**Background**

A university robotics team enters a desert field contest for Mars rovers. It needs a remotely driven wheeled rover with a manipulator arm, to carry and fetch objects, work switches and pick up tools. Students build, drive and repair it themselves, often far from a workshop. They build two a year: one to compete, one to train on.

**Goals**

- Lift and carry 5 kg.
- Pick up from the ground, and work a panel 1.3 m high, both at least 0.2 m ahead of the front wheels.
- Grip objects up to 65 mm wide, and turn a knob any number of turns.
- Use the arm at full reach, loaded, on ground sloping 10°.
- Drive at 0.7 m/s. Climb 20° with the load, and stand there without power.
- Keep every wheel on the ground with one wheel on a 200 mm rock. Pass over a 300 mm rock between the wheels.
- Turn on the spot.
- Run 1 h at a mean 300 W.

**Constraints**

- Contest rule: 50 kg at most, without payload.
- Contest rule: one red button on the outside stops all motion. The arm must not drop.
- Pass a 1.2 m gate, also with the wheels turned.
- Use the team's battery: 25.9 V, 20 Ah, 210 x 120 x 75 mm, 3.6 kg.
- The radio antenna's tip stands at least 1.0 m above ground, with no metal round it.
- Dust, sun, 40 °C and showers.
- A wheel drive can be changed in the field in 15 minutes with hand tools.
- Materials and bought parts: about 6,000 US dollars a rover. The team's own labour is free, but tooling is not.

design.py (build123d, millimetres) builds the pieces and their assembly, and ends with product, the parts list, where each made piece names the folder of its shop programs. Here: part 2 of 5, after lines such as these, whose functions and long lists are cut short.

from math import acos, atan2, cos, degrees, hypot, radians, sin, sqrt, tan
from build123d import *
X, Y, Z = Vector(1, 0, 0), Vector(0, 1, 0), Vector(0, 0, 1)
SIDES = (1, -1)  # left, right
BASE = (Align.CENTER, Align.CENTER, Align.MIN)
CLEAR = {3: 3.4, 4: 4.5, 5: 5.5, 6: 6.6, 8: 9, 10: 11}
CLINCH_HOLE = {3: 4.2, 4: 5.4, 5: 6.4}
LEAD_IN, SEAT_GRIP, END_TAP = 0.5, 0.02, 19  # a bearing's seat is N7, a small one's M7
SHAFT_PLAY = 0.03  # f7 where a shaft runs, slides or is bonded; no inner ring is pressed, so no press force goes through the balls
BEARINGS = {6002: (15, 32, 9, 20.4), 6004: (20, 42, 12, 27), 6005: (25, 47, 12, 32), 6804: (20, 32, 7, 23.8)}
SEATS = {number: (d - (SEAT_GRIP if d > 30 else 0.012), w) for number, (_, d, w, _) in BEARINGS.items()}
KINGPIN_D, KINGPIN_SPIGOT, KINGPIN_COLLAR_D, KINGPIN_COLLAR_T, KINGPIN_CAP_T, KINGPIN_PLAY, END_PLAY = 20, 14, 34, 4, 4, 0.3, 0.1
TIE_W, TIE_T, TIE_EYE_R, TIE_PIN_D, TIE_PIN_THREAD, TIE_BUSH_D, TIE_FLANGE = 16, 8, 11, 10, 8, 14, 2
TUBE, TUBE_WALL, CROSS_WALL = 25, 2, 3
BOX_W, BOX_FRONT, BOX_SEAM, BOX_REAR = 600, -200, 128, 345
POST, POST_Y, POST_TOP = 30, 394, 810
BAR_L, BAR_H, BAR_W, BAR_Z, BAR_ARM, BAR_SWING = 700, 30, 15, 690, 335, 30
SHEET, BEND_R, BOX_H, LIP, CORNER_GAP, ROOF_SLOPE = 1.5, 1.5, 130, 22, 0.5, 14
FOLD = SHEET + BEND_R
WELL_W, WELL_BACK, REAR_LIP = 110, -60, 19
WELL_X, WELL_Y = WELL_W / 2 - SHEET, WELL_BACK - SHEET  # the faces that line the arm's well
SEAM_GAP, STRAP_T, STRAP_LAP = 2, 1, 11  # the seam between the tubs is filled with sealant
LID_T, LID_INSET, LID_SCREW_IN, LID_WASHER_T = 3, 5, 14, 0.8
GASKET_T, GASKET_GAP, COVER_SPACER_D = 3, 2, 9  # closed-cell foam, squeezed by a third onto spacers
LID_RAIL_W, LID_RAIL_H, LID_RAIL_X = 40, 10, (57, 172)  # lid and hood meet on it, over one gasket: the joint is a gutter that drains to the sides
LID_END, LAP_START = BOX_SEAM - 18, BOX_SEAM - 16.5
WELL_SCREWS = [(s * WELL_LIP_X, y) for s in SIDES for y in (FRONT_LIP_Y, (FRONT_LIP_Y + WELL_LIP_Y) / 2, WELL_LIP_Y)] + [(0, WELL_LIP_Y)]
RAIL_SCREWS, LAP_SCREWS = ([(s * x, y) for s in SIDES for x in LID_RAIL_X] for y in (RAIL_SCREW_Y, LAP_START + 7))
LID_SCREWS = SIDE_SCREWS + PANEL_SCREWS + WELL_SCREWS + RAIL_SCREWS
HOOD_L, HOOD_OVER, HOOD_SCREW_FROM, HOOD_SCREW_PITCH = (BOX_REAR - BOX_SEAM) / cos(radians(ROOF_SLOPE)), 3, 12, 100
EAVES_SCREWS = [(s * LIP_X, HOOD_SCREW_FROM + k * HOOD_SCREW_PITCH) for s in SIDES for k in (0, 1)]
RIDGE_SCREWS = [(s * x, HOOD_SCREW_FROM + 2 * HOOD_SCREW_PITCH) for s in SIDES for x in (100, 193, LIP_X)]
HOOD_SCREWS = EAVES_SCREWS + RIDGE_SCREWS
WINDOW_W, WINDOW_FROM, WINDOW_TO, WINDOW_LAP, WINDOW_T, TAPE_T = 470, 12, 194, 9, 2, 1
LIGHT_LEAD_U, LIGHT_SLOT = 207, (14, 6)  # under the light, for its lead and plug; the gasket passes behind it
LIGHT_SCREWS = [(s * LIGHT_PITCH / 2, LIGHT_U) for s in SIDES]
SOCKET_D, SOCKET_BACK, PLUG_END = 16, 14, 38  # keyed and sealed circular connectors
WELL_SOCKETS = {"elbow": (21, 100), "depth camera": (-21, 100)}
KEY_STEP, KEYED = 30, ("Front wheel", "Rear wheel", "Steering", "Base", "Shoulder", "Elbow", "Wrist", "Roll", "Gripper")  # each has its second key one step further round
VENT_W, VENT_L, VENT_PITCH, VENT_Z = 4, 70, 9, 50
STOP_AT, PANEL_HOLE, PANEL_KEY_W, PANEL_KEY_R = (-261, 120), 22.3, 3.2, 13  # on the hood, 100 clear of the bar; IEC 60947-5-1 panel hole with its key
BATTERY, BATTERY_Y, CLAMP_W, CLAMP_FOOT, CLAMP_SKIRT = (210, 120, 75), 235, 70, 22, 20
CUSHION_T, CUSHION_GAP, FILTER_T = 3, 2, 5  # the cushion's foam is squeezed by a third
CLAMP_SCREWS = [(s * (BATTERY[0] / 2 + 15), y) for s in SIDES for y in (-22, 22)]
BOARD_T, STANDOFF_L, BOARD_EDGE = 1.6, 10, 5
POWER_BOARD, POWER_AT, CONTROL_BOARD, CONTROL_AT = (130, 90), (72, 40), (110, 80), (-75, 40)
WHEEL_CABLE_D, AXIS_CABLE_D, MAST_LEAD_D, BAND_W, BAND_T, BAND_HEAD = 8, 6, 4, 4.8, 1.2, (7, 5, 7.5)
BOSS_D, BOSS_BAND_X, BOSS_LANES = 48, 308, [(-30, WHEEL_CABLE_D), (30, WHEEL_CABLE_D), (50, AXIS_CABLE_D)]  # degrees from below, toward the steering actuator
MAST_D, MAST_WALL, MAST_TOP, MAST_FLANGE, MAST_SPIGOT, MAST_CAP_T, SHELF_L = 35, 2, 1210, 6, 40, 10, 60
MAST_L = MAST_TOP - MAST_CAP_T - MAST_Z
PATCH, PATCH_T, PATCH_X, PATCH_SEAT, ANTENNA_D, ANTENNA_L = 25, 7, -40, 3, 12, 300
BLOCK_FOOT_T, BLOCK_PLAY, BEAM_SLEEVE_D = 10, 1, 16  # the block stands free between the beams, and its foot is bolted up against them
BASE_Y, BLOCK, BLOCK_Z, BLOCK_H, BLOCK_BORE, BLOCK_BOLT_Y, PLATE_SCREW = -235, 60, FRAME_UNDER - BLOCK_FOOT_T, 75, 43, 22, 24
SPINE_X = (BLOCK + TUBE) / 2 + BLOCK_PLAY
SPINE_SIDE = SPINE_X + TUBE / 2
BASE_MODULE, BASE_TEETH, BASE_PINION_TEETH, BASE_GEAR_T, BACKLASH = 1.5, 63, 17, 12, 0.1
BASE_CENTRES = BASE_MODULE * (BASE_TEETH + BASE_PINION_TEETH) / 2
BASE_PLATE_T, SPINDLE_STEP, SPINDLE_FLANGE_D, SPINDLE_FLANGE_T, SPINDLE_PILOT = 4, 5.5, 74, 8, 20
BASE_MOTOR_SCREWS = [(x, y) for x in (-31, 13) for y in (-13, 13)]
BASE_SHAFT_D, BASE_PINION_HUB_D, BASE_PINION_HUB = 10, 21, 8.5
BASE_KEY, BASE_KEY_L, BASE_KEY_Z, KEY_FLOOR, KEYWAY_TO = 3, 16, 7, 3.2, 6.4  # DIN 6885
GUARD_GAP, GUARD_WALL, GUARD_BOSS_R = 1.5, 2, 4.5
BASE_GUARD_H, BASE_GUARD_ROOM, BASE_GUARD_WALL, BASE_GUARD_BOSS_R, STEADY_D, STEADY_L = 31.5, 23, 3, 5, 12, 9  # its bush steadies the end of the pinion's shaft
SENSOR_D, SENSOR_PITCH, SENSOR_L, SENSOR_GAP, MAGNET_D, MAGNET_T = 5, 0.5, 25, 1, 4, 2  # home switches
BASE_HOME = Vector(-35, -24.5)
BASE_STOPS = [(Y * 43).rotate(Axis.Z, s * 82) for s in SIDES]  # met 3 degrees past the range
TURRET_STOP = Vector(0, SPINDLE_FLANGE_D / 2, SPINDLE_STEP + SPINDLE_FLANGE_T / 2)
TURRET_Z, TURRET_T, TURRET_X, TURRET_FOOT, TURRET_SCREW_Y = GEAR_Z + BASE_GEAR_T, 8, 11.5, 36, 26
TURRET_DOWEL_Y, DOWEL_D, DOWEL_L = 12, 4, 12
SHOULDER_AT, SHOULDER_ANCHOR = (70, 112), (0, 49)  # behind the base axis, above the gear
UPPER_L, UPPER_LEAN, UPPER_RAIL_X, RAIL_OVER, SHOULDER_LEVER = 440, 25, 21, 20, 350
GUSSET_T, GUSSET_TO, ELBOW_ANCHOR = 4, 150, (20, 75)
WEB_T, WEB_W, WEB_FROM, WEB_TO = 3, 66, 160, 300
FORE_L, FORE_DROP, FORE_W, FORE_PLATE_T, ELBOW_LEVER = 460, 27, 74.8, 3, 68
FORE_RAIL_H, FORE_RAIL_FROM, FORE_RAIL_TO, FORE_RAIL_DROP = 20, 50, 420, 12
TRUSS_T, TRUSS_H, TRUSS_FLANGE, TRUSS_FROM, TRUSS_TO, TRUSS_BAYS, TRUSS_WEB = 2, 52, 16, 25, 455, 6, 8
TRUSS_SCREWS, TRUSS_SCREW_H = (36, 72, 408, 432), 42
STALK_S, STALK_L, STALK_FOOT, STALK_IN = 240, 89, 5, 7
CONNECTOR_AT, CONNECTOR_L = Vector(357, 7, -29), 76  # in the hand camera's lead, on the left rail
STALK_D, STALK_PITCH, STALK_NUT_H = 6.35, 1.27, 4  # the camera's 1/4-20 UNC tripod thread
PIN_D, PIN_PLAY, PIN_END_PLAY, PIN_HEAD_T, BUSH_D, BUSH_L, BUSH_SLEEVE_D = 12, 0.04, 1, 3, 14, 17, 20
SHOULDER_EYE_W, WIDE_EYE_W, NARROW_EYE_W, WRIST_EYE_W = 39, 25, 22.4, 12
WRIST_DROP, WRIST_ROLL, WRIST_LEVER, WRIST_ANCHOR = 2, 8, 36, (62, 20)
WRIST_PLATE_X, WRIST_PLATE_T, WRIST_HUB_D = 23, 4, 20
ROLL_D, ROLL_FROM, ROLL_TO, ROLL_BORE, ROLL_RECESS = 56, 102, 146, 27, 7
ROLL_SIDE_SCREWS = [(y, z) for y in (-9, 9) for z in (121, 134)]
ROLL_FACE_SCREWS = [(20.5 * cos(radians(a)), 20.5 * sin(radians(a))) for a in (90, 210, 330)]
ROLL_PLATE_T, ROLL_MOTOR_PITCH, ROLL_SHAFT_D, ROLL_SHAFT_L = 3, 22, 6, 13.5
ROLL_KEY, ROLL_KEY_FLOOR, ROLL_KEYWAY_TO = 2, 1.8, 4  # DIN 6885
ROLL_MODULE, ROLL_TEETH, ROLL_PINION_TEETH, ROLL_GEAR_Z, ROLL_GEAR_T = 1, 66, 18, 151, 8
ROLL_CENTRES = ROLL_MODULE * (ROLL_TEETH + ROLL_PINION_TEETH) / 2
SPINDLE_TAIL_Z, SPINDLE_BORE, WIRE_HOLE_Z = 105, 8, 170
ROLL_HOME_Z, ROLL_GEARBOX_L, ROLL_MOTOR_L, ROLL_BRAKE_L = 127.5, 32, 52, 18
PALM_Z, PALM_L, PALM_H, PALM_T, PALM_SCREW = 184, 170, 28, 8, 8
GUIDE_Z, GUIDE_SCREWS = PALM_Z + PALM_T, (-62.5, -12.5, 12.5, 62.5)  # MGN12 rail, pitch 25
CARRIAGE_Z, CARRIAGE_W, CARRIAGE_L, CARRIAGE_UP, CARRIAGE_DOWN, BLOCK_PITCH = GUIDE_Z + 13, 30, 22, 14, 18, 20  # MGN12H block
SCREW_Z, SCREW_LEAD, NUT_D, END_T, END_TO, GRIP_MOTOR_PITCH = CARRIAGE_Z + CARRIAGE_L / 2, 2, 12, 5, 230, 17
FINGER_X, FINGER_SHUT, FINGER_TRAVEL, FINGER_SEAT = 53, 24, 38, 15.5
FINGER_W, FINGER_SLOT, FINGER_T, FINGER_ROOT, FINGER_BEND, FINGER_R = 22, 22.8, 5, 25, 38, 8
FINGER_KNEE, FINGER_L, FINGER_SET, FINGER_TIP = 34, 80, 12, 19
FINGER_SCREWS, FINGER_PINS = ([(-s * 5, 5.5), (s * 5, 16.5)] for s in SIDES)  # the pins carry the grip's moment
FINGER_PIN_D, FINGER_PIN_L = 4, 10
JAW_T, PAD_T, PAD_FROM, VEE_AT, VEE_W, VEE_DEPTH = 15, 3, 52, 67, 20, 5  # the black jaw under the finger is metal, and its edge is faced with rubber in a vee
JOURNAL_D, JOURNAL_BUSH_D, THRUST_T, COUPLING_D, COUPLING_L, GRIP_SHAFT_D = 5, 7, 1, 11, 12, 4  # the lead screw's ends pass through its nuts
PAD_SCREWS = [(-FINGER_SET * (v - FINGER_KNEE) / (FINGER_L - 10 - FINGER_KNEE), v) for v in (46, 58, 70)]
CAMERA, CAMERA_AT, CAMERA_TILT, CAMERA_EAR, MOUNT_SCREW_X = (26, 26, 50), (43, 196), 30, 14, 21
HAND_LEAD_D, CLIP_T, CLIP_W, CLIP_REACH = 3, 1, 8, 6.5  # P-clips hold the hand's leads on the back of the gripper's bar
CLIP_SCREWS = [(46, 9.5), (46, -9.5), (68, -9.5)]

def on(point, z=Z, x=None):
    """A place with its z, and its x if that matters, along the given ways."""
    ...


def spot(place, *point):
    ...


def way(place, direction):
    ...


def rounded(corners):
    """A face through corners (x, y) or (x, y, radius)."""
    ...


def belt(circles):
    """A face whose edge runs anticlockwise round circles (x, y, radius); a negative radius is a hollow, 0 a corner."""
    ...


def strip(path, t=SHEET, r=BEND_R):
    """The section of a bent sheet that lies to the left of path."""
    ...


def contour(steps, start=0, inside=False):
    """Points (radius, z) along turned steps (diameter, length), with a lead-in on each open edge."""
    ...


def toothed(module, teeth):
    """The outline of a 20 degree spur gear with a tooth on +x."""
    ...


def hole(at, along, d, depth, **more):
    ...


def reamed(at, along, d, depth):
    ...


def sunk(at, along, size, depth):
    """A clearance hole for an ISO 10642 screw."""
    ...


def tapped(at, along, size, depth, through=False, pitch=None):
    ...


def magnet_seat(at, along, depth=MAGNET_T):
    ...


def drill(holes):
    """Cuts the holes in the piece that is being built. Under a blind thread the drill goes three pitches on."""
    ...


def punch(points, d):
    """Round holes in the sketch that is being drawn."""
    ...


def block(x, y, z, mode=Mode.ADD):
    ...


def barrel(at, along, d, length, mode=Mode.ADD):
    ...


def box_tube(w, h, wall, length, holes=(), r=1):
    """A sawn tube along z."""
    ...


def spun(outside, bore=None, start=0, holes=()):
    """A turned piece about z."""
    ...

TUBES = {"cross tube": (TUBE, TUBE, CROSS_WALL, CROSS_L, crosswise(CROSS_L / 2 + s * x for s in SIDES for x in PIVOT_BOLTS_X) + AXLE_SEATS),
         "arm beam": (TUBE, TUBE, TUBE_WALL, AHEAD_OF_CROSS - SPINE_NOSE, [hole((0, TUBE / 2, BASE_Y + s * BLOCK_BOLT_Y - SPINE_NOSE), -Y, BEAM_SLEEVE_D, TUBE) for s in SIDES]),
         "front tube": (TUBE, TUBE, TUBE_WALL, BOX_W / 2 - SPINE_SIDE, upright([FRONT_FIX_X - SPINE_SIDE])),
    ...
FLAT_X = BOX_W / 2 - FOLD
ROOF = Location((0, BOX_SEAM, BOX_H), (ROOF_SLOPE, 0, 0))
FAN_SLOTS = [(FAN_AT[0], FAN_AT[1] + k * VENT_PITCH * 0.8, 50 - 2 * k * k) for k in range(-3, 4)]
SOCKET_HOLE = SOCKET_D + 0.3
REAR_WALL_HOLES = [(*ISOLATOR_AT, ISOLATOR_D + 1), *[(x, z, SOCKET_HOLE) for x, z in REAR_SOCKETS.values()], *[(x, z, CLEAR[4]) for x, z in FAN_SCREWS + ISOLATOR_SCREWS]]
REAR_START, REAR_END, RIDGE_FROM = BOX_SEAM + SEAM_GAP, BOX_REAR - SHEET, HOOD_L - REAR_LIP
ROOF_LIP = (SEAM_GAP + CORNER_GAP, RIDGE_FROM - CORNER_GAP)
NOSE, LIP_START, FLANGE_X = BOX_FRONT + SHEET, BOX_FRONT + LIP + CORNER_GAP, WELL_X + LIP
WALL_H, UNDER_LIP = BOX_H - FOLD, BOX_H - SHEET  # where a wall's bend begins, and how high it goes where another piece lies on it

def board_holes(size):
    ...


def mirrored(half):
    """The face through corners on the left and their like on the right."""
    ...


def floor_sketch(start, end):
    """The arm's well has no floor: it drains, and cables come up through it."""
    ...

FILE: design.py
def make_well_flange():
    """The lid's land round the arm's well, level with the lips."""
    with BuildPart() as flange:
        with BuildSketch():
            add(mirrored([(WELL_X, WELL_Y), (WELL_X, BOX_FRONT, FOLD), (FLANGE_X, BOX_FRONT), (FLANGE_X, WELL_Y + LIP, 4)]))
            punch(WELL_SCREWS, CLINCH_HOLE[4])
        extrude(amount=SHEET)
    return flange.part


def eaves(y, under=FOLD):
    """How high the rear tub's side wall is at y, so far under the roof."""
    return BOX_H + (y - BOX_SEAM) * tan(radians(ROOF_SLOPE)) - under / cos(radians(ROOF_SLOPE))


RIDGE_H, RIDGE_EDGE = eaves(BOX_REAR, 0), spot(ROOF, 0, RIDGE_FROM)
RIDGE_TAB = [(p.Y, p.Z) for p in (spot(ROOF, 0, RIDGE_FROM, -z) for z in (FOLD, SHEET))] + [(REAR_END - 2, eaves(REAR_END - 2, SHEET)), (REAR_END, eaves(REAR_END))]  # closes the corner under the rear wall's lip


def roof_lip(start, end):
    side = BOX_W / 2
    extrude(ROOF * (Plane.XZ.offset(-end) * strip([(side, -FOLD), (side, 0), (side - LIP, 0)])), end - start)


def make_rear_tub():
    side = BOX_W / 2
    with BuildPart() as tub:
        extrude(Plane.XZ.offset(-REAR_END) * strip([(FLAT_X, 0), (side, 0), (side, FOLD + 1)]), REAR_END - REAR_START)
        extrude(Plane.YZ.offset(side - SHEET) * rounded([(REAR_START, FOLD), (REAR_END, FOLD), *RIDGE_TAB[::-1], (REAR_START, eaves(REAR_START))]), SHEET)
        roof_lip(*ROOF_LIP)
        mirror(about=Plane.YZ)
        extrude(floor_sketch(REAR_START, REAR_END), SHEET)
        drill(hole(spot(ROOF, x, u), way(ROOF, -Z), CLINCH_HOLE[4], SHEET) for x, u in EAVES_SCREWS)
    return tub.part


def rear_openings():
    with BuildSketch() as openings:
        for x, z, d in REAR_WALL_HOLES:
            with Locations((x, z)):
                Circle(d / 2)
        for x, z, length in FAN_SLOTS:
            with Locations((x, z)):
                SlotOverall(length, VENT_W)
    return openings.sketch


def lead_notch():
    """Lets the status light's lead past the rear wall's lip and the gasket."""
    return mirrored([(LIGHT_SLOT[0] / 2, RIDGE_FROM - 1), (LIGHT_SLOT[0] / 2, LIGHT_LEAD_U + LIGHT_SLOT[1] / 2, 2)])


def make_rear_wall():
    """Its lip is the hood's rear land."""
    with BuildPart() as wall:
        extrude(Plane.YZ * strip([(BOX_REAR, 0), (BOX_REAR, RIDGE_H), (RIDGE_EDGE.Y, RIDGE_EDGE.Z)]), BOX_W / 2, both=True)
        extrude(Plane.XZ.offset(-BOX_REAR) * rear_openings(), SHEET, mode=Mode.SUBTRACT)
        extrude(ROOF * lead_notch(), -SHEET, mode=Mode.SUBTRACT)
        drill(hole(spot(ROOF, x, u), way(ROOF, -Z), CLINCH_HOLE[4], SHEET) for x, u in RIDGE_SCREWS)
    return wall.part


STRAP_X, STRAP_FROM, STRAP_W = BOX_W / 2 - SHEET, BOX_SEAM - STRAP_LAP, 2 * STRAP_LAP + SEAM_GAP


def make_seam_strap():
    section = [(-STRAP_X, WALL_H), (-STRAP_X, SHEET), (STRAP_X, SHEET), (STRAP_X, WALL_H)]
    with BuildPart() as strap:
        extrude(Plane.XZ.offset(-STRAP_FROM - STRAP_W) * strip(section, STRAP_T, STRAP_T), STRAP_W)
    return strap.part


def make_seam_sealant():
    side = BOX_W / 2
    with BuildPart() as bead:
        extrude(Plane.XZ.offset(-REAR_START) * strip([(0, 0), (side, 0), (side, BOX_H), (side - LIP, BOX_H)]), SEAM_GAP)
        mirror(about=Plane.YZ)
    return bead.part


WELL_VENTS = [VENT_Z + k * VENT_PITCH for k in range(-2, 3)]


def make_well_wall():
    with BuildPart() as wall:
        with BuildSketch():
            with Locations((0, (UNDER_LIP + SHEET) / 2)):
                Rectangle(WELL_W, UNDER_LIP - SHEET)
            punch(WELL_SOCKETS.values(), SOCKET_HOLE)
            with Locations(*[(0, z) for z in WELL_VENTS]):
                SlotOverall(VENT_L, VENT_W, mode=Mode.SUBTRACT)
        extrude(amount=SHEET)
    return wall.part


LID_X, LID_NOSE = BOX_W / 2 - LID_INSET, BOX_FRONT + LID_INSET
LID_HALF = [(WELL_X, WELL_Y, 4), (WELL_X, LID_NOSE, 3), (LID_X, LID_NOSE, 3), (LID_X, LID_END, 3)]
LID_HOLES = [hole((x, y, LID_T), -Z, 5.5, LID_T) for x, y in LID_SCREWS]


def lid_outline():
    return mirrored(LID_HALF)


def make_lid():
    with BuildPart() as lid:
        extrude(lid_outline(), LID_T)
        drill(LID_HOLES)
    return lid.part


LID_RAIL_L = BOX_W - 2 * LIP
KNEE_U = GASKET_GAP * tan(radians(ROOF_SLOPE / 2))
LAP = Location((0, KNEE_U, 0), (-ROOF_SLOPE, 0, 0)) * Pos(0, KNEE_U - BOX_SEAM)  # the hood's level front edge, in the rover's x and y


def make_lid_rail():
    front, low = BOX_SEAM - LID_RAIL_W, BOX_H - LID_RAIL_H
    with BuildPart() as rail:
        extrude(Plane.YZ * strip([(BOX_SEAM, low), (BOX_SEAM, BOX_H), (front, BOX_H), (front, low)]), LID_RAIL_L / 2, both=True)
        drill(hole((x, y, BOX_H), -Z, CLINCH_HOLE[4], SHEET) for x, y in RAIL_SCREWS + LAP_SCREWS)
    return rail.part


def make_lid_gasket():
    outer = [*LID_HALF[:-1], (LID_X, BOX_SEAM)]
    inner = [(FLANGE_X, WELL_Y + LIP, 4), (FLANGE_X, BOX_FRONT + LIP, 4), (BOX_W / 2 - LIP, BOX_FRONT + LIP, 4), (BOX_W / 2 - LIP, BOX_SEAM - LID_RAIL_W + FOLD, 4)]
    with BuildPart() as gasket:
        with BuildSketch():
            add(mirrored(outer))
            add(mirrored(inner), mode=Mode.SUBTRACT)
            punch(LID_SCREWS + LAP_SCREWS, COVER_SPACER_D + 0.2)
        extrude(amount=GASKET_T)
    return gasket.part


def make_hood_gasket():
    """Its ends butt against the lid's gasket."""
    inner, outer = BOX_W / 2 - LIP, BOX_W / 2 - 2
    with BuildPart() as gasket:
        with BuildSketch():
            add(mirrored([(inner, RIDGE_FROM, 4), (inner, 0), (outer, 0), (outer, HOOD_L - 2, 2)]))
            add(lead_notch(), mode=Mode.SUBTRACT)
            punch(HOOD_SCREWS, COVER_SPACER_D + 0.2)
            punch(LIGHT_SCREWS, 6)
        extrude(amount=GASKET_T)
    return gasket.part


def hood_openings():
    with BuildSketch() as openings:
        with Locations((0, WINDOW_FROM)):
            RectangleRounded(WINDOW_W, WINDOW_TO - WINDOW_FROM, 6, align=(Align.CENTER, Align.MIN))
        for places, d in ((HOOD_SCREWS, 5), (LIGHT_SCREWS, CLEAR[3]), ([STOP_AT], PANEL_HOLE)):
            with Locations(*places):
                Circle(d / 2)
        with Locations((0, LIGHT_LEAD_U)):
            SlotOverall(*LIGHT_SLOT)
        with Locations((STOP_AT[0], STOP_AT[1] - PANEL_KEY_R / 2)):
            Rectangle(PANEL_KEY_W, PANEL_KEY_R)
    return openings.sketch


def make_hood():
    edge = spot(LAP, 0, LAP_START)
    with BuildPart() as hood:
        extrude(Plane.YZ * strip([(edge.Y, edge.Z), (KNEE_U, 0), (HOOD_L + HOOD_OVER, 0)]), BOX_W / 2, both=True)
        extrude(hood_openings(), SHEET, mode=Mode.SUBTRACT)
        drill(hole(spot(LAP, x, y), way(LAP, Z), 5, SHEET) for x, y in LAP_SCREWS)
    return hood.part


def pane(thickness, framed):
    with BuildPart() as window:
        with BuildSketch():
            with Locations((0, (WINDOW_FROM + WINDOW_TO) / 2)):
                RectangleRounded(WINDOW_W + 2 * WINDOW_LAP, WINDOW_TO - WINDOW_FROM + 2 * WINDOW_LAP, 6)
                if framed:
                    RectangleRounded(WINDOW_W, WINDOW_TO - WINDOW_FROM, 6, mode=Mode.SUBTRACT)
        extrude(amount=thickness)
    return window.part


def make_window():
    return pane(WINDOW_T, False)


def make_window_tape():
    return pane(TAPE_T, True)


CLAMP_X, CLAMP_Y, CLAMP_H, SKIRT_W = BATTERY[0] / 2 + 1 + SHEET, BATTERY[1] / 2 + 1 + SHEET, BATTERY[2] + CUSHION_GAP + SHEET, 60


def make_battery_clamp():
    foot = CLAMP_X + CLAMP_FOOT
    hat = [(foot, SHEET), (CLAMP_X, SHEET), (CLAMP_X, CLAMP_H)]
    with BuildPart() as clamp:
        extrude(Plane.XZ * strip(hat + [(-x, z) for x, z in hat[::-1]]), CLAMP_W / 2, both=True)
        extrude(Plane.YZ * strip([(CLAMP_Y, CLAMP_H - CLAMP_SKIRT), (CLAMP_Y, CLAMP_H), (-CLAMP_Y, CLAMP_H), (-CLAMP_Y, CLAMP_H - CLAMP_SKIRT)]), SKIRT_W / 2, both=True)
        drill(hole((x, y, SHEET), -Z, 5, SHEET) for x, y in CLAMP_SCREWS)
    return clamp.part


def make_battery_cushion():
    with BuildPart() as cushion:
        with BuildSketch():
            RectangleRounded(BATTERY[0] - 14, CLAMP_W - 6, 4)
        extrude(amount=CUSHION_T)
    return cushion.part


def bare_board(size):
    with BuildPart() as board:
        with BuildSketch():
            RectangleRounded(*size, 3)
            punch(board_holes(size), 3.2)
        extrude(amount=BOARD_T)
    return board.part


def make_power_board():
    return bare_board(POWER_BOARD)


def make_control_board():
    return bare_board(CONTROL_BOARD)


# Mast

MAST_PLUG_D = MAST_D - 2 * MAST_WALL - 0.4
MAST_HOLES = [hole((0, MAST_D / 2, MAST_SPIGOT / 2), -Y, CLEAR[4], MAST_D)]
MAST_DUCT, LEAD_WAY = (7.5, 0), 5


def make_mast_tube():
    with BuildPart() as tube:
        with BuildSketch():
            Circle(MAST_D / 2)
            Circle(MAST_D / 2 - MAST_WALL, mode=Mode.SUBTRACT)
        extrude(amount=MAST_L)
        drill(MAST_HOLES)
    return tube.part


def make_mast_foot():
    """Its shelf keeps the satellite receiver and its lead below the antenna."""
    plug, half = POST - 2 * TUBE_WALL - 0.4, MAST_D / 2 + 1
    with BuildPart() as foot:
        with BuildSketch():
            RectangleRounded(plug, plug, 2)
        extrude(amount=-MAST_SPIGOT)
        extrude(rounded([(half, -half, MAST_D / 2), (half, half, MAST_D / 2), (-SHELF_L, half, 5), (-SHELF_L, -half, 5)]), MAST_FLANGE)
        barrel((0, 0, MAST_FLANGE), Z, MAST_PLUG_D, MAST_SPIGOT)
        chamfer([e for k in (0, -1) for e in foot.edges().group_by(Axis.Z)[k]], 1)
        with BuildSketch(Plane.XY.offset(MAST_FLANGE - LEAD_WAY)):  # an open groove: the antenna's lead is laid in with its plug on, and leaves rearward under the tube's edge
            with Locations((MAST_DUCT[0], MAST_DUCT[1] + MAST_D / 2)):
                SlotCenterToCenter(MAST_D, LEAD_WAY, rotation=90)
        extrude(amount=MAST_SPIGOT + LEAD_WAY, mode=Mode.SUBTRACT)
        drill(hole((0, MAST_D / 2, z), -Y, CLEAR[4], MAST_D) for z in (-MAST_SPIGOT / 2, MAST_FLANGE + MAST_SPIGOT / 2))
        barrel((*MAST_DUCT, MAST_FLANGE + MAST_SPIGOT), -Z, ANTENNA_D + 0.2, 14, Mode.SUBTRACT)
        block((PATCH_X - PATCH / 2 - 0.2, PATCH_X + PATCH / 2 + 0.2), (-PATCH / 2 - 0.2, PATCH / 2 + 0.2), (0, PATCH_SEAT), Mode.SUBTRACT)  # the receiver goes in from below
    return foot.part


def make_mast_cap():
    with BuildPart() as cap:
        barrel((0, 0, 0), Z, MAST_D + 4, MAST_CAP_T)
        barrel((0, 0, 0), -Z, MAST_PLUG_D + 0.2, 15)
        barrel((0, 0, -15), Z, MAST_PLUG_D - 6, 13 + MAST_CAP_T, Mode.SUBTRACT)
    return cap.part


# Arm base

BLOCK_BOLTS = [(s * SPINE_X, t * BLOCK_BOLT_Y) for s in SIDES for t in SIDES]
BLOCK_FOOT_HOLES = [hole((x, y, 0), Z, CLEAR[8], BLOCK_FOOT_T) for x, y in BLOCK_BOLTS]
PLATE_SCREWS = [(s * PLATE_SCREW, t * PLATE_SCREW) for s in SIDES for t in SIDES]
BLOCK_TOP_HOLES = [tapped((x, y, BLOCK_H), -Z, 4, 10) for x, y in PLATE_SCREWS]
BLOCK_BORES = [SEATS[6005], (BLOCK_BORE, BLOCK_H - 24), SEATS[6005]]
BASE_PLATE_HOLES = [sunk((x, y, BASE_PLATE_T), -Z, 4, BASE_PLATE_T) for x, y in PLATE_SCREWS + [(x, y - BASE_CENTRES) for x, y in BASE_MOTOR_SCREWS]]
BASE_STOP_HOLES = [hole(p + Z * BASE_PLATE_T, -Z, 6.2, BASE_PLATE_T) for p in BASE_STOPS]
BASE_GUARD_SCREWS, BASE_PINION_ROOM = [(-7, s * 21) for s in SIDES], BASE_MODULE * (BASE_PINION_TEETH + 2) + 2 * GUARD_GAP
BASE_GEAR_ROOM = BASE_MODULE * (BASE_TEETH + 2) + 2 * GUARD_GAP
BASE_GUARD_BORES = [reamed((0, 0, BASE_GUARD_H), -Z, STEADY_D, BASE_GUARD_H - BASE_GUARD_ROOM), *[hole((x, y, 0), Z, CLEAR[4], BASE_GUARD_H) for x, y in BASE_GUARD_SCREWS]]
BASE_GUARD_HOLES = [tapped((y, -BASE_CENTRES - x, BASE_PLATE_T), -Z, 4, BASE_PLATE_T, True) for x, y in BASE_GUARD_SCREWS]
BASE_HOME_HOLES = [tapped(BASE_HOME + Z * BASE_PLATE_T, -Z, SENSOR_D, BASE_PLATE_T, True, SENSOR_PITCH)]
TURRET_SCREWS, TURRET_DOWELS = ([(s * (TURRET_X + TURRET_T / 2), t * y) for s in SIDES for t in SIDES] for y in (TURRET_SCREW_Y, TURRET_DOWEL_Y))
BASE_SPINDLE = dict(outside=[(25 - SHAFT_PLAY, BLOCK_H + END_PLAY), (31, SPINDLE_STEP), (SPINDLE_FLANGE_D, SPINDLE_FLANGE_T), (SPINDLE_PILOT - 0.03, 5)], start=-BLOCK_H - END_PLAY,
                    holes=[tapped((0, 0, -BLOCK_H - END_PLAY), Z, 8, END_TAP), tapped(TURRET_STOP, -Y, 4, 10), *[sunk((x, y, SPINDLE_STEP), Z, 5, SPINDLE_FLANGE_T) for x, y in TURRET_SCREWS]])
BASE_GEAR = dict(outside=[(BASE_MODULE * (BASE_TEETH + 2), BASE_GEAR_T)], bore=[(SPINDLE_PILOT, BASE_GEAR_T)],
                 holes=[*[hole((x, y, BASE_GEAR_T), -Z, CLEAR[5], BASE_GEAR_T) for x, y in TURRET_SCREWS], *[reamed((x, y, BASE_GEAR_T), -Z, DOWEL_D, BASE_GEAR_T) for x, y in TURRET_DOWELS], magnet_seat(BASE_HOME, Z)])
BASE_PINION = dict(outside=[(BASE_PINION_HUB_D, BASE_PINION_HUB), (BASE_MODULE * (BASE_PINION_TEETH + 2), BASE_GEAR_T)], bore=[(BASE_SHAFT_D, BASE_PINION_HUB + BASE_GEAR_T)], start=-BASE_PINION_HUB,
                   holes=[tapped((BASE_PINION_HUB_D / 2, 0, -BASE_PINION_HUB / 2), -X, 4, 7, True)])
TURRET_HOLES = [*[reamed((*p, TURRET_T), -Z, PIN_D, TURRET_T) for p in (SHOULDER_AT, SHOULDER_ANCHOR)], *[tapped((s * TURRET_SCREW_Y, 0, TURRET_T / 2), Y, 5, 12) for s in SIDES],
                *[hole((s * TURRET_DOWEL_Y, 0, TURRET_T / 2), Y, DOWEL_D, DOWEL_L / 2 + 2, ream=True, through=False) for s in SIDES]]


def make_base_block():
    with BuildPart() as base:
        Box(BLOCK, BLOCK, BLOCK_H, align=BASE)
        Box(2 * SPINE_SIDE, BLOCK, BLOCK_FOOT_T, align=BASE)
        revolve(Plane.XZ * rounded([(0, 0), *contour(BLOCK_BORES, 0, True), (0, BLOCK_H)]), Axis.Z, mode=Mode.SUBTRACT)
        drill(BLOCK_FOOT_HOLES + BLOCK_TOP_HOLES)
    return base.part


def make_base_motor_plate():
    half, front, left = BLOCK / 2 + 1, -BASE_CENTRES - 21, -39
    with BuildPart() as plate:
        with BuildSketch():
            add(rounded([(half, half, 3), (-half, half, 3), (-half, -half, 5), (left, -half - 8, 5), (left, front, 6), (half - 10, front, 6), (half, -half, 20)]))
            add(belt([(BASE_STOPS[0].X, BASE_STOPS[0].Y, 8), (0, 0, half - 1), (BASE_STOPS[1].X, BASE_STOPS[1].Y, 8), (0, 0, half - 1)]))
            add(belt([(BASE_HOME.X, BASE_HOME.Y, 6), (-PLATE_SCREW, BASE_HOME.Y, 7)]))
            punch([(0, 0)], BLOCK_BORE)
            punch([(0, -BASE_CENTRES)], 14.2)
        extrude(amount=BASE_PLATE_T)
        drill(BASE_PLATE_HOLES + BASE_STOP_HOLES + BASE_GUARD_HOLES + BASE_HOME_HOLES)
    return plate.part


def make_base_spindle():
    return spun(**BASE_SPINDLE)


def gear(blank, module, teeth, start, width):
    with BuildPart() as wheel:
        add(spun(**blank))
        with BuildSketch(Plane.XY.offset(start)):
            Circle(module * (teeth + 4) / 2)
            add(toothed(module, teeth), mode=Mode.SUBTRACT)
        extrude(amount=width, mode=Mode.SUBTRACT)
    return wheel.part


def make_base_gear():
    return gear(BASE_GEAR, BASE_MODULE, BASE_TEETH, 0, BASE_GEAR_T)


def make_base_pinion():
    with BuildPart() as pinion:
        add(gear(BASE_PINION, BASE_MODULE, BASE_PINION_TEETH, 0, BASE_GEAR_T))
        block((0, KEYWAY_TO), (-BASE_KEY / 2, BASE_KEY / 2), (-BASE_PINION_HUB, BASE_GEAR_T), Mode.SUBTRACT)
    return pinion.part


def base_guard_outline():
    room, (left, right) = BASE_PINION_ROOM / 2, [(x, y, BASE_GUARD_BOSS_R) for x, y in BASE_GUARD_SCREWS]
    return belt([(0, 0, room + BASE_GUARD_WALL), left, (-room + 2, 8, 2), (-room + 2, -8, 2), right])


def make_base_guard():
    """Covers the pinion and its mesh with the gear, which lies toward -x, and carries the bush for the shaft's end."""
    with BuildPart() as guard:
        extrude(base_guard_outline(), BASE_GUARD_H)
        barrel((0, 0, 0), Z, BASE_PINION_ROOM, BASE_GUARD_ROOM, Mode.SUBTRACT)
        barrel((-BASE_CENTRES, 0, 0), Z, BASE_GEAR_ROOM, BASE_GUARD_ROOM, Mode.SUBTRACT)
        drill(BASE_GUARD_BORES)
    return guard.part


def turret_outline():
    return belt([(-TURRET_FOOT, 0, 0), (TURRET_FOOT, 0, 0), (70, 55, -22), (*SHOULDER_AT, 20), (*SHOULDER_ANCHOR, 14), (-TURRET_FOOT + 6, 18, 6)])


def make_turret_cheek():
    with BuildPart() as cheek:
        extrude(turret_outline(), TURRET_T)
        drill(TURRET_HOLES)
    return cheek.part


# Upper arm and forearm. A link's plates lie with x along the link and y square to it.

GUSSET_HOLES = [reamed((*ELBOW_ANCHOR, GUSSET_T), -Z, PIN_D, GUSSET_T)]
TRUSS_PLATE_HOLES = [hole((s, TRUSS_SCREW_H, FORE_PLATE_T), -Z, CLEAR[4], FORE_PLATE_T) for s in TRUSS_SCREWS]
ELBOW_PLATE_HOLES = [*[reamed((*p, FORE_PLATE_T), -Z, PIN_D, FORE_PLATE_T) for p in ((0, 0), (-ELBOW_LEVER, 0), WRIST_ANCHOR)], *TRUSS_PLATE_HOLES[:2]]
WRIST_CHEEK_HOLES = [reamed((FORE_L, 0, FORE_PLATE_T), -Z, PIN_D, FORE_PLATE_T), *TRUSS_PLATE_HOLES[2:]]
TRUSS_HOLES = [hole((s, t * FORE_W / 2, TRUSS_SCREW_H), -Y * t, CLEAR[4], TRUSS_T) for s in TRUSS_SCREWS for t in SIDES]
SPACER_L = (FORE_W - WIDE_EYE_W - PIN_END_PLAY) / 2 - 0.1
SPACER = dict(outside=[(18, SPACER_L)], bore=[(PIN_D + 0.2, SPACER_L)])


def make_upper_arm_rail():
    return box_tube(*TUBES["upper arm rail"])


def make_upper_arm_gusset():
    edge = BAR_H / 2 - 5
    with BuildPart() as gusset:
        with BuildSketch():
            add(belt([(24, -edge + 3, 3), (GUSSET_TO - 3, -edge + 3, 3), (GUSSET_TO - 3, edge, 3), (*ELBOW_ANCHOR, 14)]))
            add(rounded([(32, 20, 4), (112, 20, 3), (30, 62, 4)]), mode=Mode.SUBTRACT)
        extrude(amount=GUSSET_T)
        drill(GUSSET_HOLES)
    return gusset.part


def make_upper_arm_web():
    length = WEB_TO - WEB_FROM
    with BuildPart() as web:
        with BuildSketch():
            RectangleRounded(length, WEB_W, 3)
            with GridLocations(length / 2, 0, 2, 1):
                RectangleRounded(length / 2 - 20, 2 * UPPER_RAIL_X - 6, 8, mode=Mode.SUBTRACT)
        extrude(amount=WEB_T)
    return web.part


def make_forearm_rail():
    return box_tube(*TUBES["forearm rail"])


def make_elbow_plate():
    with BuildPart() as plate:
        extrude(belt([(-29, -43, 26), (30, -72, -38), (82, -15, 4), (80, TRUSS_H - 8, 6), (6, 22, 30), (-60, -8, 26)]), FORE_PLATE_T)
        drill(ELBOW_PLATE_HOLES)
    return plate.part


def make_wrist_cheek():
    with BuildPart() as cheek:
        extrude(belt([(388, -15, 4), (424, -14, 5), (FORE_L, 0, 17), (TRUSS_TO - 8, TRUSS_H - 10, 8), (404, TRUSS_H - 10, 8)]), FORE_PLATE_T)
        drill(WRIST_CHEEK_HOLES)
    return cheek.part


def truss_windows():
    """Two triangles at the sides face a third between them in each bay of the truss."""
    bay, half = (TRUSS_TO - TRUSS_FROM - 2 * TRUSS_WEB) / TRUSS_BAYS, FORE_W / 2 - 10
    with BuildSketch() as windows:
        for k in range(TRUSS_BAYS):
            start, end = TRUSS_FROM + TRUSS_WEB + k * bay + TRUSS_WEB, TRUSS_FROM + TRUSS_WEB + (k + 1) * bay - TRUSS_WEB
            for s in SIDES:
                add(rounded([(start, s * half, 2), (end - 6, s * half, 2), (start, s * 4, 2)]))
            add(rounded([(start + 10, 0, 2), (end, half - 5, 2), (end, 5 - half, 2)]))
        with Locations((STALK_S, 0)):
            Circle(STALK_D / 2 + 0.2)
    return windows.sketch


def make_forearm_truss():
    half, low = FORE_W / 2, TRUSS_H - TRUSS_FLANGE
    with BuildPart() as truss:
        extrude(Plane.YZ.offset(TRUSS_FROM) * strip([(half, low), (half, TRUSS_H), (-half, TRUSS_H), (-half, low)], TRUSS_T, TRUSS_T), TRUSS_TO - TRUSS_FROM)
        extrude(Plane.XY.offset(TRUSS_H) * truss_windows(), -TRUSS_T, mode=Mode.SUBTRACT)
        drill(TRUSS_HOLES)
    return truss.part


def make_eye_spacer():
    return spun(**SPACER)


# Wrist and gripper

WRIST_HUB_L = FORE_W - 3
HUB_END = (WRIST_HUB_D - 0.04, WRIST_HUB_L / 2 - WRIST_PLATE_X + 0.1)
WRIST_HUB = dict(outside=[HUB_END, (25, 2 * WRIST_PLATE_X - 0.2), HUB_END], bore=[(BUSH_D, WRIST_HUB_L)], start=-WRIST_HUB_L / 2)
LEVER_SPACER = dict(outside=[(18, WRIST_PLATE_X - WRIST_EYE_W / 2 - 0.2)], bore=[(PIN_D + 0.2, WRIST_PLATE_X - WRIST_EYE_W / 2 - 0.2)])
ROLL_L = ROLL_TO - ROLL_FROM
ROLL_HOUSING = dict(outside=[(ROLL_D, ROLL_L)], bore=[(33, ROLL_RECESS), SEATS[6804], (ROLL_BORE, ROLL_L - ROLL_RECESS - 14), SEATS[6804]], start=ROLL_FROM)

ROLL_HOUSING_HOLES = [*[tapped((s * WRIST_PLATE_X, y, z), -X * s, 4, 7.5) for s in SIDES for y, z in ROLL_SIDE_SCREWS],
                      *[tapped((x, y, z), along, 3, deep) for z, along, deep in ((ROLL_FROM, Z, 7), (ROLL_TO, -Z, 6)) for x, y in ROLL_FACE_SCREWS],
                      tapped((0, -ROLL_D / 2, ROLL_HOME_Z), Y, SENSOR_D, (ROLL_D - ROLL_BORE) / 2 + 1, True, SENSOR_PITCH)]
ROLL_MOTOR_SCREWS = [(ROLL_CENTRES, s * ROLL_MOTOR_PITCH / 2) for s in SIDES]
ROLL_PLATE_HOLES = [sunk((x, y, ROLL_PLATE_T), -Z, 3, ROLL_PLATE_T) for x, y in ROLL_FACE_SCREWS + ROLL_MOTOR_SCREWS]
ROLL_GUARD_H, ROLL_GUARD_SEAT, ROLL_GUARD_SCREWS = 13, 9, [(-5, s * 18) for s in SIDES]
ROLL_GUARD_HOLES = [tapped((ROLL_CENTRES + x, y, ROLL_PLATE_T), -Z, 3, ROLL_PLATE_T, True) for x, y in ROLL_GUARD_SCREWS]
PALM_SCREWS = [(s * PALM_SCREW, t * PALM_SCREW) for s in SIDES for t in SIDES]
CIRCLIP_Z = ROLL_FROM + ROLL_RECESS - 1.3
ROLL_SPINDLE = dict(outside=[(20 - SHAFT_PLAY, CIRCLIP_Z - SPINDLE_TAIL_Z), (19, 1.3), (20 - SHAFT_PLAY, ROLL_TO - CIRCLIP_Z - 1.3), (23.5, ROLL_GEAR_Z - ROLL_TO),
                             (ROLL_MODULE * (ROLL_TEETH + 2), ROLL_GEAR_T), (32, PALM_Z - ROLL_GEAR_Z - ROLL_GEAR_T), (7.97, 3)], start=SPINDLE_TAIL_Z,
                    holes=[hole((0, 0, SPINDLE_TAIL_Z), Z, SPINDLE_BORE, WIRE_HOLE_Z + 5 - SPINDLE_TAIL_Z, through=False), hole((16, 0, WIRE_HOLE_Z), -X, 8, 16), *[tapped((x, y, PALM_Z), -Z, 4, 10) for x, y in PALM_SCREWS],
                           magnet_seat((0, -10, ROLL_HOME_Z), Y, MAGNET_T + 0.5)])
ROLL_PINION = dict(outside=[(ROLL_MODULE * (ROLL_PINION_TEETH + 2), ROLL_GEAR_T)], bore=[(ROLL_SHAFT_D, ROLL_GEAR_T)])
PALM_HOLES = [reamed((0, 0, PALM_T), -Z, 8, PALM_T), *[sunk((x, y, PALM_T), -Z, 4, PALM_T) for x, y in PALM_SCREWS], *[tapped((x, 0, PALM_T), -Z, 3, PALM_T, True) for x in GUIDE_SCREWS],
              *[tapped((s * PALM_L / 2, t * PALM_SCREW, PALM_T / 2), -X * s, 4, 9) for s in SIDES for t in SIDES],
              *[tapped((s * MOUNT_SCREW_X, PALM_H / 2, PALM_T / 2), -Y, 3, 8) for s in SIDES], *[tapped((x, y, PALM_T), -Z, 3, PALM_T, True) for x, y in CLIP_SCREWS]]
END_HOLES = [hole((PALM_Z + PALM_T / 2, s * PALM_SCREW, END_T), -Z, CLEAR[4], END_T) for s in SIDES]
MOTOR_END_HOLES = [*END_HOLES, reamed((SCREW_Z, 0, END_T), -Z, 7, END_T), *[sunk((SCREW_Z, s * GRIP_MOTOR_PITCH / 2, END_T), -Z, 3, END_T) for s in SIDES]]
IDLE_END_HOLES = [*END_HOLES, reamed((SCREW_Z, 0, END_T), -Z, JOURNAL_BUSH_D, END_T)]
COUPLING_Z, THRUST_Z = PALM_L / 2 - 0.5 - COUPLING_L, -PALM_L / 2 - END_T - THRUST_T  # along the lead screw
COUPLING_GRUBS = (COUPLING_L / 4, 3 * COUPLING_L / 4)
COUPLING = dict(outside=[(COUPLING_D, COUPLING_L)], bore=[(GRIP_SHAFT_D, COUPLING_L)], holes=[tapped((COUPLING_D / 2, 0, z), -X, 3, 4.5, True) for z in COUPLING_GRUBS])
CARRIAGE_SCREWS = [(s * BLOCK_PITCH / 2, t * BLOCK_PITCH / 2) for s in SIDES for t in SIDES]
CARRIAGE_HOLES = [reamed((CARRIAGE_W / 2, 0, CARRIAGE_L / 2), -X, NUT_D, CARRIAGE_W), *[hole((x, y, CARRIAGE_L), -Z, CLEAR[3], CARRIAGE_L) for x, y in CARRIAGE_SCREWS],
                  *[tapped((-x, -FINGER_SEAT, z), Y, 4, 6) for x, z in FINGER_SCREWS],
                  *[hole((-x, -FINGER_SEAT, z), Y, FINGER_PIN_D, FINGER_PIN_L - FINGER_T + 1, through=False) for x, z in FINGER_PINS]]
JAW_HOLES = [hole((x, v, JAW_T), -Z, CLEAR[3], JAW_T) for x, v in PAD_SCREWS]
JAW_EDGE = PAD_T - FINGER_SHUT
VEE = [(JAW_EDGE, VEE_AT - VEE_W / 2), (JAW_EDGE + VEE_DEPTH, VEE_AT), (JAW_EDGE, VEE_AT + VEE_W / 2)]
PAD_PATH = [(JAW_EDGE, PAD_FROM), *VEE, (JAW_EDGE, FINGER_L + 1)]
KNUCKLE = Pos(0, FINGER_ROOT, -FINGER_T - FINGER_R) * Rot(-FINGER_BEND, 0, 0) * Pos(0, 0, FINGER_R)  # the underside of the finger past its bend


def wrist_plate_holes(face):
    """face: the z of the outer face, which takes the countersinks."""
    along = -Z if face else Z
    return [reamed((0, 0, face), along, WRIST_HUB_D, WRIST_PLATE_T), reamed((0, WRIST_LEVER, face), along, PIN_D, WRIST_PLATE_T), *[sunk((z, y, face), along, 4, WRIST_PLATE_T) for y, z in ROLL_SIDE_SCREWS]]


def wrist_plate(face):
    end = ROLL_TO - 5
    with BuildPart() as plate:
        with BuildSketch():
            add(belt([(0, 0, 17), (end - 3, -12.5, 3), (end - 3, 12.5, 3), (29, 30, -13), (0, WRIST_LEVER, PIN_D)]))
            with Locations((68, 0)):
                SlotOverall(70, 12, mode=Mode.SUBTRACT)
        extrude(amount=WRIST_PLATE_T)
        drill(wrist_plate_holes(face))
    return plate.part


def make_left_wrist_plate():
    return wrist_plate(0)


def make_right_wrist_plate():
    return wrist_plate(WRIST_PLATE_T)


def make_wrist_hub():
    return spun(**WRIST_HUB)


def make_lever_spacer():
    return spun(**LEVER_SPACER)


def make_roll_housing():
    with BuildPart() as housing:
        add(spun(**ROLL_HOUSING))
        for x in (WRIST_PLATE_X, -WRIST_PLATE_X - 10):
            block((x, x + 10), (-ROLL_D / 2, ROLL_D / 2), (ROLL_FROM, ROLL_TO), Mode.SUBTRACT)
        drill(ROLL_HOUSING_HOLES)
    return housing.part


def make_roll_motor_plate():
    with BuildPart() as plate:
        with BuildSketch():
            left, right = [(h["at"].X, h["at"].Y, GUARD_BOSS_R) for h in ROLL_GUARD_HOLES]
            add(belt([(0, 0, ROLL_D / 2), right, (ROLL_CENTRES, 0, 17), left]))
            punch([(0, 0)], ROLL_BORE)
            punch([(ROLL_CENTRES, 0)], 12.2)
        extrude(amount=ROLL_PLATE_T)
        drill(ROLL_PLATE_HOLES + ROLL_GUARD_HOLES)
    return plate.part


def make_roll_spindle():
    return gear(ROLL_SPINDLE, ROLL_MODULE, ROLL_TEETH, ROLL_GEAR_Z, ROLL_GEAR_T)


def make_roll_pinion():
    with BuildPart() as pinion:
        add(gear(ROLL_PINION, ROLL_MODULE, ROLL_PINION_TEETH, 0, ROLL_GEAR_T))
        block((0, ROLL_KEYWAY_TO), (-ROLL_KEY / 2, ROLL_KEY / 2), (0, ROLL_GEAR_T), Mode.SUBTRACT)
    return pinion.part


def make_roll_guard():
    """Shuts in the pinion and its mesh with the gear, which lies toward -x. Nothing stands above its top."""
    room, gear_room = [ROLL_MODULE * (teeth + 2) / 2 + GUARD_GAP for teeth in (ROLL_PINION_TEETH, ROLL_TEETH)]
    left, right = [(x, y, GUARD_BOSS_R) for x, y in ROLL_GUARD_SCREWS]
    with BuildPart() as guard:
        with BuildSketch():
            add(belt([(0, 0, room + GUARD_WALL), left, (-room + 2, 8, 2), (-room + 2, -8, 2), right]))
            punch(ROLL_GUARD_SCREWS, CLEAR[3])
        extrude(amount=ROLL_GUARD_H)
        for x, y in ROLL_GUARD_SCREWS:
            barrel((x, y, ROLL_GUARD_SEAT), Z, 6.2, ROLL_GUARD_H, Mode.SUBTRACT)
        barrel((0, 0, 0), Z, 2 * room, ROLL_GUARD_H - GUARD_WALL, Mode.SUBTRACT)
        barrel((-ROLL_CENTRES, 0, 0), Z, 2 * gear_room, ROLL_GUARD_H - GUARD_WALL, Mode.SUBTRACT)
    return guard.part


def make_gripper_bar():
    with BuildPart() as bar:
        Box(PALM_L, PALM_H, PALM_T, align=BASE)
        drill(PALM_HOLES)
    return bar.part


def gripper_end(holes):
    with BuildPart() as end:
        extrude(rounded([(PALM_Z - 2, -PALM_H / 2, 2), (END_TO, -PALM_H / 2, 12), (END_TO, PALM_H / 2, 12), (PALM_Z - 2, PALM_H / 2, 2)]), END_T)
        drill(holes)
    return end.part


def make_gripper_motor_end():
    return gripper_end(MOTOR_END_HOLES)


def make_gripper_idle_end():
    return gripper_end(IDLE_END_HOLES)


def make_finger_carriage():
    with BuildPart() as carriage:
        block((-CARRIAGE_W / 2, CARRIAGE_W / 2), (-CARRIAGE_DOWN, CARRIAGE_UP), (0, CARRIAGE_L))
        block((-FINGER_SLOT / 2, FINGER_SLOT / 2), (-CARRIAGE_DOWN, -FINGER_SEAT), (0, CARRIAGE_L), Mode.SUBTRACT)
        drill(CARRIAGE_HOLES)
    return carriage.part


def finger_tip(side):
    """The finger past its bend; it curves in toward the other."""
    half = FINGER_W / 2
    corners = [(half, 0), (half, FINGER_KNEE + 4, 40), (half - FINGER_SET - 2, FINGER_L, 7), (-FINGER_TIP, FINGER_L, 5), (-FINGER_TIP, FINGER_L - 16, 12), (-half, FINGER_KNEE - 2, 30), (-half, 0)]
    return rounded([(side * x, *rest) for x, *rest in corners])


def finger_holes(side):
    return [*[hole((x, z, 0), -Z, d, FINGER_T) for places, d in ((FINGER_SCREWS, CLEAR[4]), (FINGER_PINS, FINGER_PIN_D)) for x, z in places],
            *[hole(spot(KNUCKLE, side * x, v, FINGER_T), way(KNUCKLE, -Z), CLEAR[3], FINGER_T) for x, v in PAD_SCREWS]]


def finger(side):
    with BuildPart() as piece:
        block((-FINGER_W / 2, FINGER_W / 2), (0, FINGER_ROOT), (-FINGER_T, 0))
        revolve(piece.faces().sort_by(Axis.Y)[-1], Axis((0, FINGER_ROOT, -FINGER_T - FINGER_R), -X), FINGER_BEND)
        extrude(KNUCKLE * finger_tip(side), FINGER_T)
        drill(finger_holes(side))
    return piece.part


def make_left_finger():
    return finger(-1)


def make_right_finger():
    return finger(1)


def make_finger_jaw():
    half, vee = FINGER_W / 2, [(*corner, r) for corner, r in zip(VEE[::-1], (PAD_T, 2 * PAD_T, PAD_T))]
    with BuildPart() as jaw:
        extrude(rounded([(half, FINGER_KNEE, 3), (half - FINGER_SET - 1, FINGER_L + 2, 7), (JAW_EDGE, FINGER_L + 2, 1), *vee, (JAW_EDGE, PAD_FROM - 1, 3), (-half - 1, FINGER_KNEE, 3)]), JAW_T)
        drill(JAW_HOLES)
    return jaw.part


def make_finger_pad():
    with BuildPart() as pad:
        extrude(strip(PAD_PATH, PAD_T, PAD_T), JAW_T)
    return pad.part


def make_screw_coupling():
    return spun(**COUPLING)


CAMERA_PLACE = Location((0, *CAMERA_AT), (CAMERA_TILT, 0, 0))
CAMERA_PIVOT = spot(CAMERA_PLACE, 0, 0, -CAMERA_EAR)


def make_camera_mount():
    inner, top = CAMERA[0] / 2, PALM_H / 2
    with BuildPart() as mount:
        block((-MOUNT_SCREW_X - 5, MOUNT_SCREW_X + 5), (top, top + 4), (PALM_Z + 0.3, GUIDE_Z + 2))
        for x in (inner, -inner - 4):
            extrude(Plane.YZ.offset(x) * belt([(top + 4, PALM_Z + 0.3, 0), (CAMERA_PIVOT.Y, CAMERA_PIVOT.Z, 7), (top + 4, GUIDE_Z + 2, 0)]), 4)
        drill([hole(CAMERA_PIVOT + X * (inner + 4), -X, CLEAR[3], 2 * inner + 8), *[hole((s * MOUNT_SCREW_X, top + 4, PALM_Z + PALM_T / 2), -Y, CLEAR[3], 4) for s in SIDES]])
    return mount.part


# Standard parts

KEY = {3: 2.5, 4: 3, 5: 4, 6: 5, 8: 6}
ACROSS_FLATS = {3: 5.5, 4: 7, 5: 8, 6: 10, STALK_D: 11.1, 8: 13, 10: 16, 12: 18, 16: 20, 22: 27}


def screw(d, length, head, key):
    """head: its half section, from the shank outward and up to the top."""
    top = head[-1][1]
    with BuildPart() as piece:
        revolve(Plane.XZ * rounded([(0, -length), (0.4 * d, -length), (d / 2, 0.1 * d - length), *head, (0, top)]), Axis.Z)
        with BuildSketch(Plane.XY.offset(top)):
            RegularPolygon(key / 2, 6, major_radius=False)
        extrude(amount=-0.35 * d, mode=Mode.SUBTRACT)
    return piece.part


def make_cap_screw(d, length):
    r = {3: 5.5, 4: 7, 5: 8.5, 6: 10, 8: 13}[d] / 2
    return screw(d, length, [(d / 2, 0), (r, 0), (r, 0.9 * d), (0.9 * r, d)], KEY[d])


def make_button_screw(d, length):
    r, h = {3: 5.7, 4: 7.6, 5: 9.5, 6: 10.5, 8: 14}[d] / 2, 0.55 * d
    return screw(d, length, [(d / 2, 0), (r, 0), (r, 0.15 * h), (0.85 * r, 0.55 * h), (0.48 * r, h)], 0.62 * d)


def make_countersunk_screw(d, length):
    return screw(d, length, [(d / 2, -0.62 * d), (1.11 * d, -0.01 * d), (1.11 * d, 0)], 0.62 * d)


def make_set_screw(d, length):
    return screw(d, length, [(d / 2, 0)], d / 2)


def make_shoulder_screw(length):
    """ISO 7379, 10 mm with M8; the shoulder stands on z = 0."""
    root, r = TIE_PIN_THREAD / 2, TIE_PIN_D / 2 - 0.02
    return screw(TIE_PIN_THREAD, 13, [(root, 0), (r, 0), (r, length + 0.2), (8, length + 0.2), (8, length + 7.2)], 5)


def make_nut(d, height, insert=0):
    with BuildPart() as nut:
        with BuildSketch():
            RegularPolygon(ACROSS_FLATS[d] / 2, 6, major_radius=False)
        extrude(amount=height)
        if insert:
            barrel((0, 0, height), Z, 0.9 * ACROSS_FLATS[d], insert)
        barrel((0, 0, 0), Z, d, height + insert, Mode.SUBTRACT)
    return nut.part


def make_lock_nut(d):
    return make_nut(d, *{3: (2.4, 1.6), 4: (3.2, 1.8), 6: (5.2, 1.8), 10: (8.4, 3)}[d])


def ring(*corners):
    """A round part from the corners (diameter, z) of its section."""
    with BuildPart() as piece:
        revolve(Plane.XZ * rounded([(d / 2, z) for d, z in corners]), Axis.Z)
    return piece.part


def make_sleeve(bore, d, length):
    return ring((bore, 0), (d, 0), (d, length), (bore, length))


def make_flanged_bush(bore, d, length, flange_d, flange_t):
    """The flange lies under z = 0."""
    return ring((bore + 0.8, -flange_t), (flange_d, -flange_t), (flange_d, 0), (d, 0), (d, length - flange_t), (bore, length - flange_t), (bore, 0.4 - flange_t))


def make_pin(d, length):
    return ring((0, 0), (d - 0.6, 0), (d, 0.3), (d, length - 0.3), (d - 0.6, length), (0, length))


def make_spring_pin(d, length):
    with BuildPart() as pin:
        add(ring((d - 2, 0), (d - 0.8, 0), (d + 0.06, 1), (d + 0.06, length - 1), (d - 0.8, length), (d - 2, length)))
        block((0, d), (-0.2, 0.2), (0, length), Mode.SUBTRACT)
    return pin.part


def make_clinch_nut(d):
    body = {4: 7.9, 5: 8.7}[d]
    return ring((d, -0.9), (CLINCH_HOLE[d], -0.9), (CLINCH_HOLE[d], 0), (body, 0), (body, 2), (d, 2))


def make_inner_ring(number):
    bore, _, w, d = BEARINGS[number]
    return ring((bore + 0.6, 0), (d, 0), (d, w), (bore + 0.6, w), (bore, w - 0.3), (bore, 0.3))


def make_outer_ring(number):
    _, d, w, inner = BEARINGS[number]
    return ring((inner + 0.6, 0), (d - 0.6, 0), (d, 0.3), (d, w - 0.3), (d - 0.6, w), (inner + 0.6, w))


def make_clip(groove, outside, t, mouth):
    with BuildPart() as clip:
        with BuildSketch():
            Circle(outside / 2)
            punch([(0, 0)], groove)
            Rectangle(outside, mouth, align=(Align.MIN, Align.CENTER), mode=Mode.SUBTRACT)
        extrude(amount=t)
    return clip.part


def make_tube_plug(w, h, wall, r):
    with BuildPart() as plug:
        with BuildSketch():
            RectangleRounded(w, h, r)
        extrude(amount=2.5)
        with BuildSketch():
            RectangleRounded(w - 2 * wall, h - 2 * wall, 1.5)
            RectangleRounded(w - 2 * wall - 4, h - 2 * wall - 4, 1, mode=Mode.SUBTRACT)
        extrude(amount=-8)
    return plug.part


def keys(kind, r, width, mode):
    """The master key of a connector, and the second one that tells its kind."""
    for angle in (0, KEY_STEP * (KEYED.index(kind) + 2)) if kind in KEYED else (0,):
        with Locations(Rot(0, 0, angle) * Pos(r, 0, 3.5)):
            Box(2, width, 6.5, align=BASE, mode=mode)


def make_socket(kind):
    """Its flange, with the O-ring that it is sold with, lies on the panel at z = 0, and a nut holds it from behind."""
    with BuildPart() as socket:
        add(ring((0, -SOCKET_BACK), (12, -SOCKET_BACK), (12, -9), (SOCKET_D, -9), (SOCKET_D, 0), (20, 0), (20, 2), (SOCKET_D, 2), (SOCKET_D, 10), (12, 10), (12, 3.5), (0, 3.5)))
        keys(kind, 6, 1.2, Mode.ADD)
    return socket.part


def make_plug(kind):
    """With its coupling ring screwed onto the socket."""
    with BuildPart() as plug:
        add(ring((0, 4), (11.8, 4), (11.8, 10), (SOCKET_D, 10), (SOCKET_D, 3), (19, 3), (19, 15), (17, 15), (17, PLUG_END - 8), (12, PLUG_END - 6), (12, PLUG_END), (0, PLUG_END)))
        keys(kind, 5.8, 1.5, Mode.SUBTRACT)
    return plug.part


def make_socket_cap():
    return ring((0, 10), (SOCKET_D, 10), (SOCKET_D, 3), (19, 3), (19, 13), (0, 13))


def make_camera_connector():
    """Two halves with a knurled ring each, along x, on a saddle."""
    half = [(7, CONNECTOR_L / 2), (11, CONNECTOR_L / 2 - 9), (16, CONNECTOR_L / 2 - 9), (16, 14), (12, 14)]
    with BuildPart() as connector:
        with Locations(on((0, 0, 0), X)):
            add(ring((0, CONNECTOR_L / 2), *half, *[(d, -z) for d, z in half[::-1]], (0, -CONNECTOR_L / 2)))
        block((-10, 10), (FORE_RAIL_H / 2 - FORE_RAIL_DROP - CONNECTOR_AT.Y, 0), (-5, 5))
    return connector.part


def make_p_clip():
    """Its foot lies on z = 0 round the screw, and its loop grips a lead that runs along x."""
    r, middle = HAND_LEAD_D / 2, HAND_LEAD_D / 2 + CLIP_T
    with BuildPart() as clip:
        block((-CLIP_W / 2, CLIP_W / 2), (-CLIP_W / 2, CLIP_REACH), (0, 2 * CLIP_T))
        barrel((-CLIP_W / 2, CLIP_REACH, middle), X, 2 * middle, CLIP_W)
        barrel((-CLIP_W / 2, CLIP_REACH, middle), X, 2 * r, CLIP_W, Mode.SUBTRACT)
        barrel((0, 0, 0), Z, CLEAR[3], 2 * CLIP_T, Mode.SUBTRACT)
    return clip.part


def make_cable_tie(circles, head):
    """A band drawn tight anticlockwise round circles (x, y, radius), with its head at (x, y)."""
    with BuildPart() as band:
        with BuildSketch():
            add(belt([(x, y, r + BAND_T) for x, y, r in circles]))
            add(belt(circles), mode=Mode.SUBTRACT)
        extrude(amount=BAND_W / 2, both=True)
        with Locations(head):
            Box(*BAND_HEAD, align=(Align.CENTER, Align.MIN, Align.CENTER))
    return band.part


def boss_lane(angle, d):
    return (-Y * (BOSS_D + d) / 2).rotate(Axis.Z, angle)


def make_boss_cable_tie():
    return make_cable_tie([(0, 0, BOSS_D / 2), *[(boss_lane(a, d).X, boss_lane(a, d).Y, d / 2) for a, d in BOSS_LANES]], (0, BOSS_D / 2))
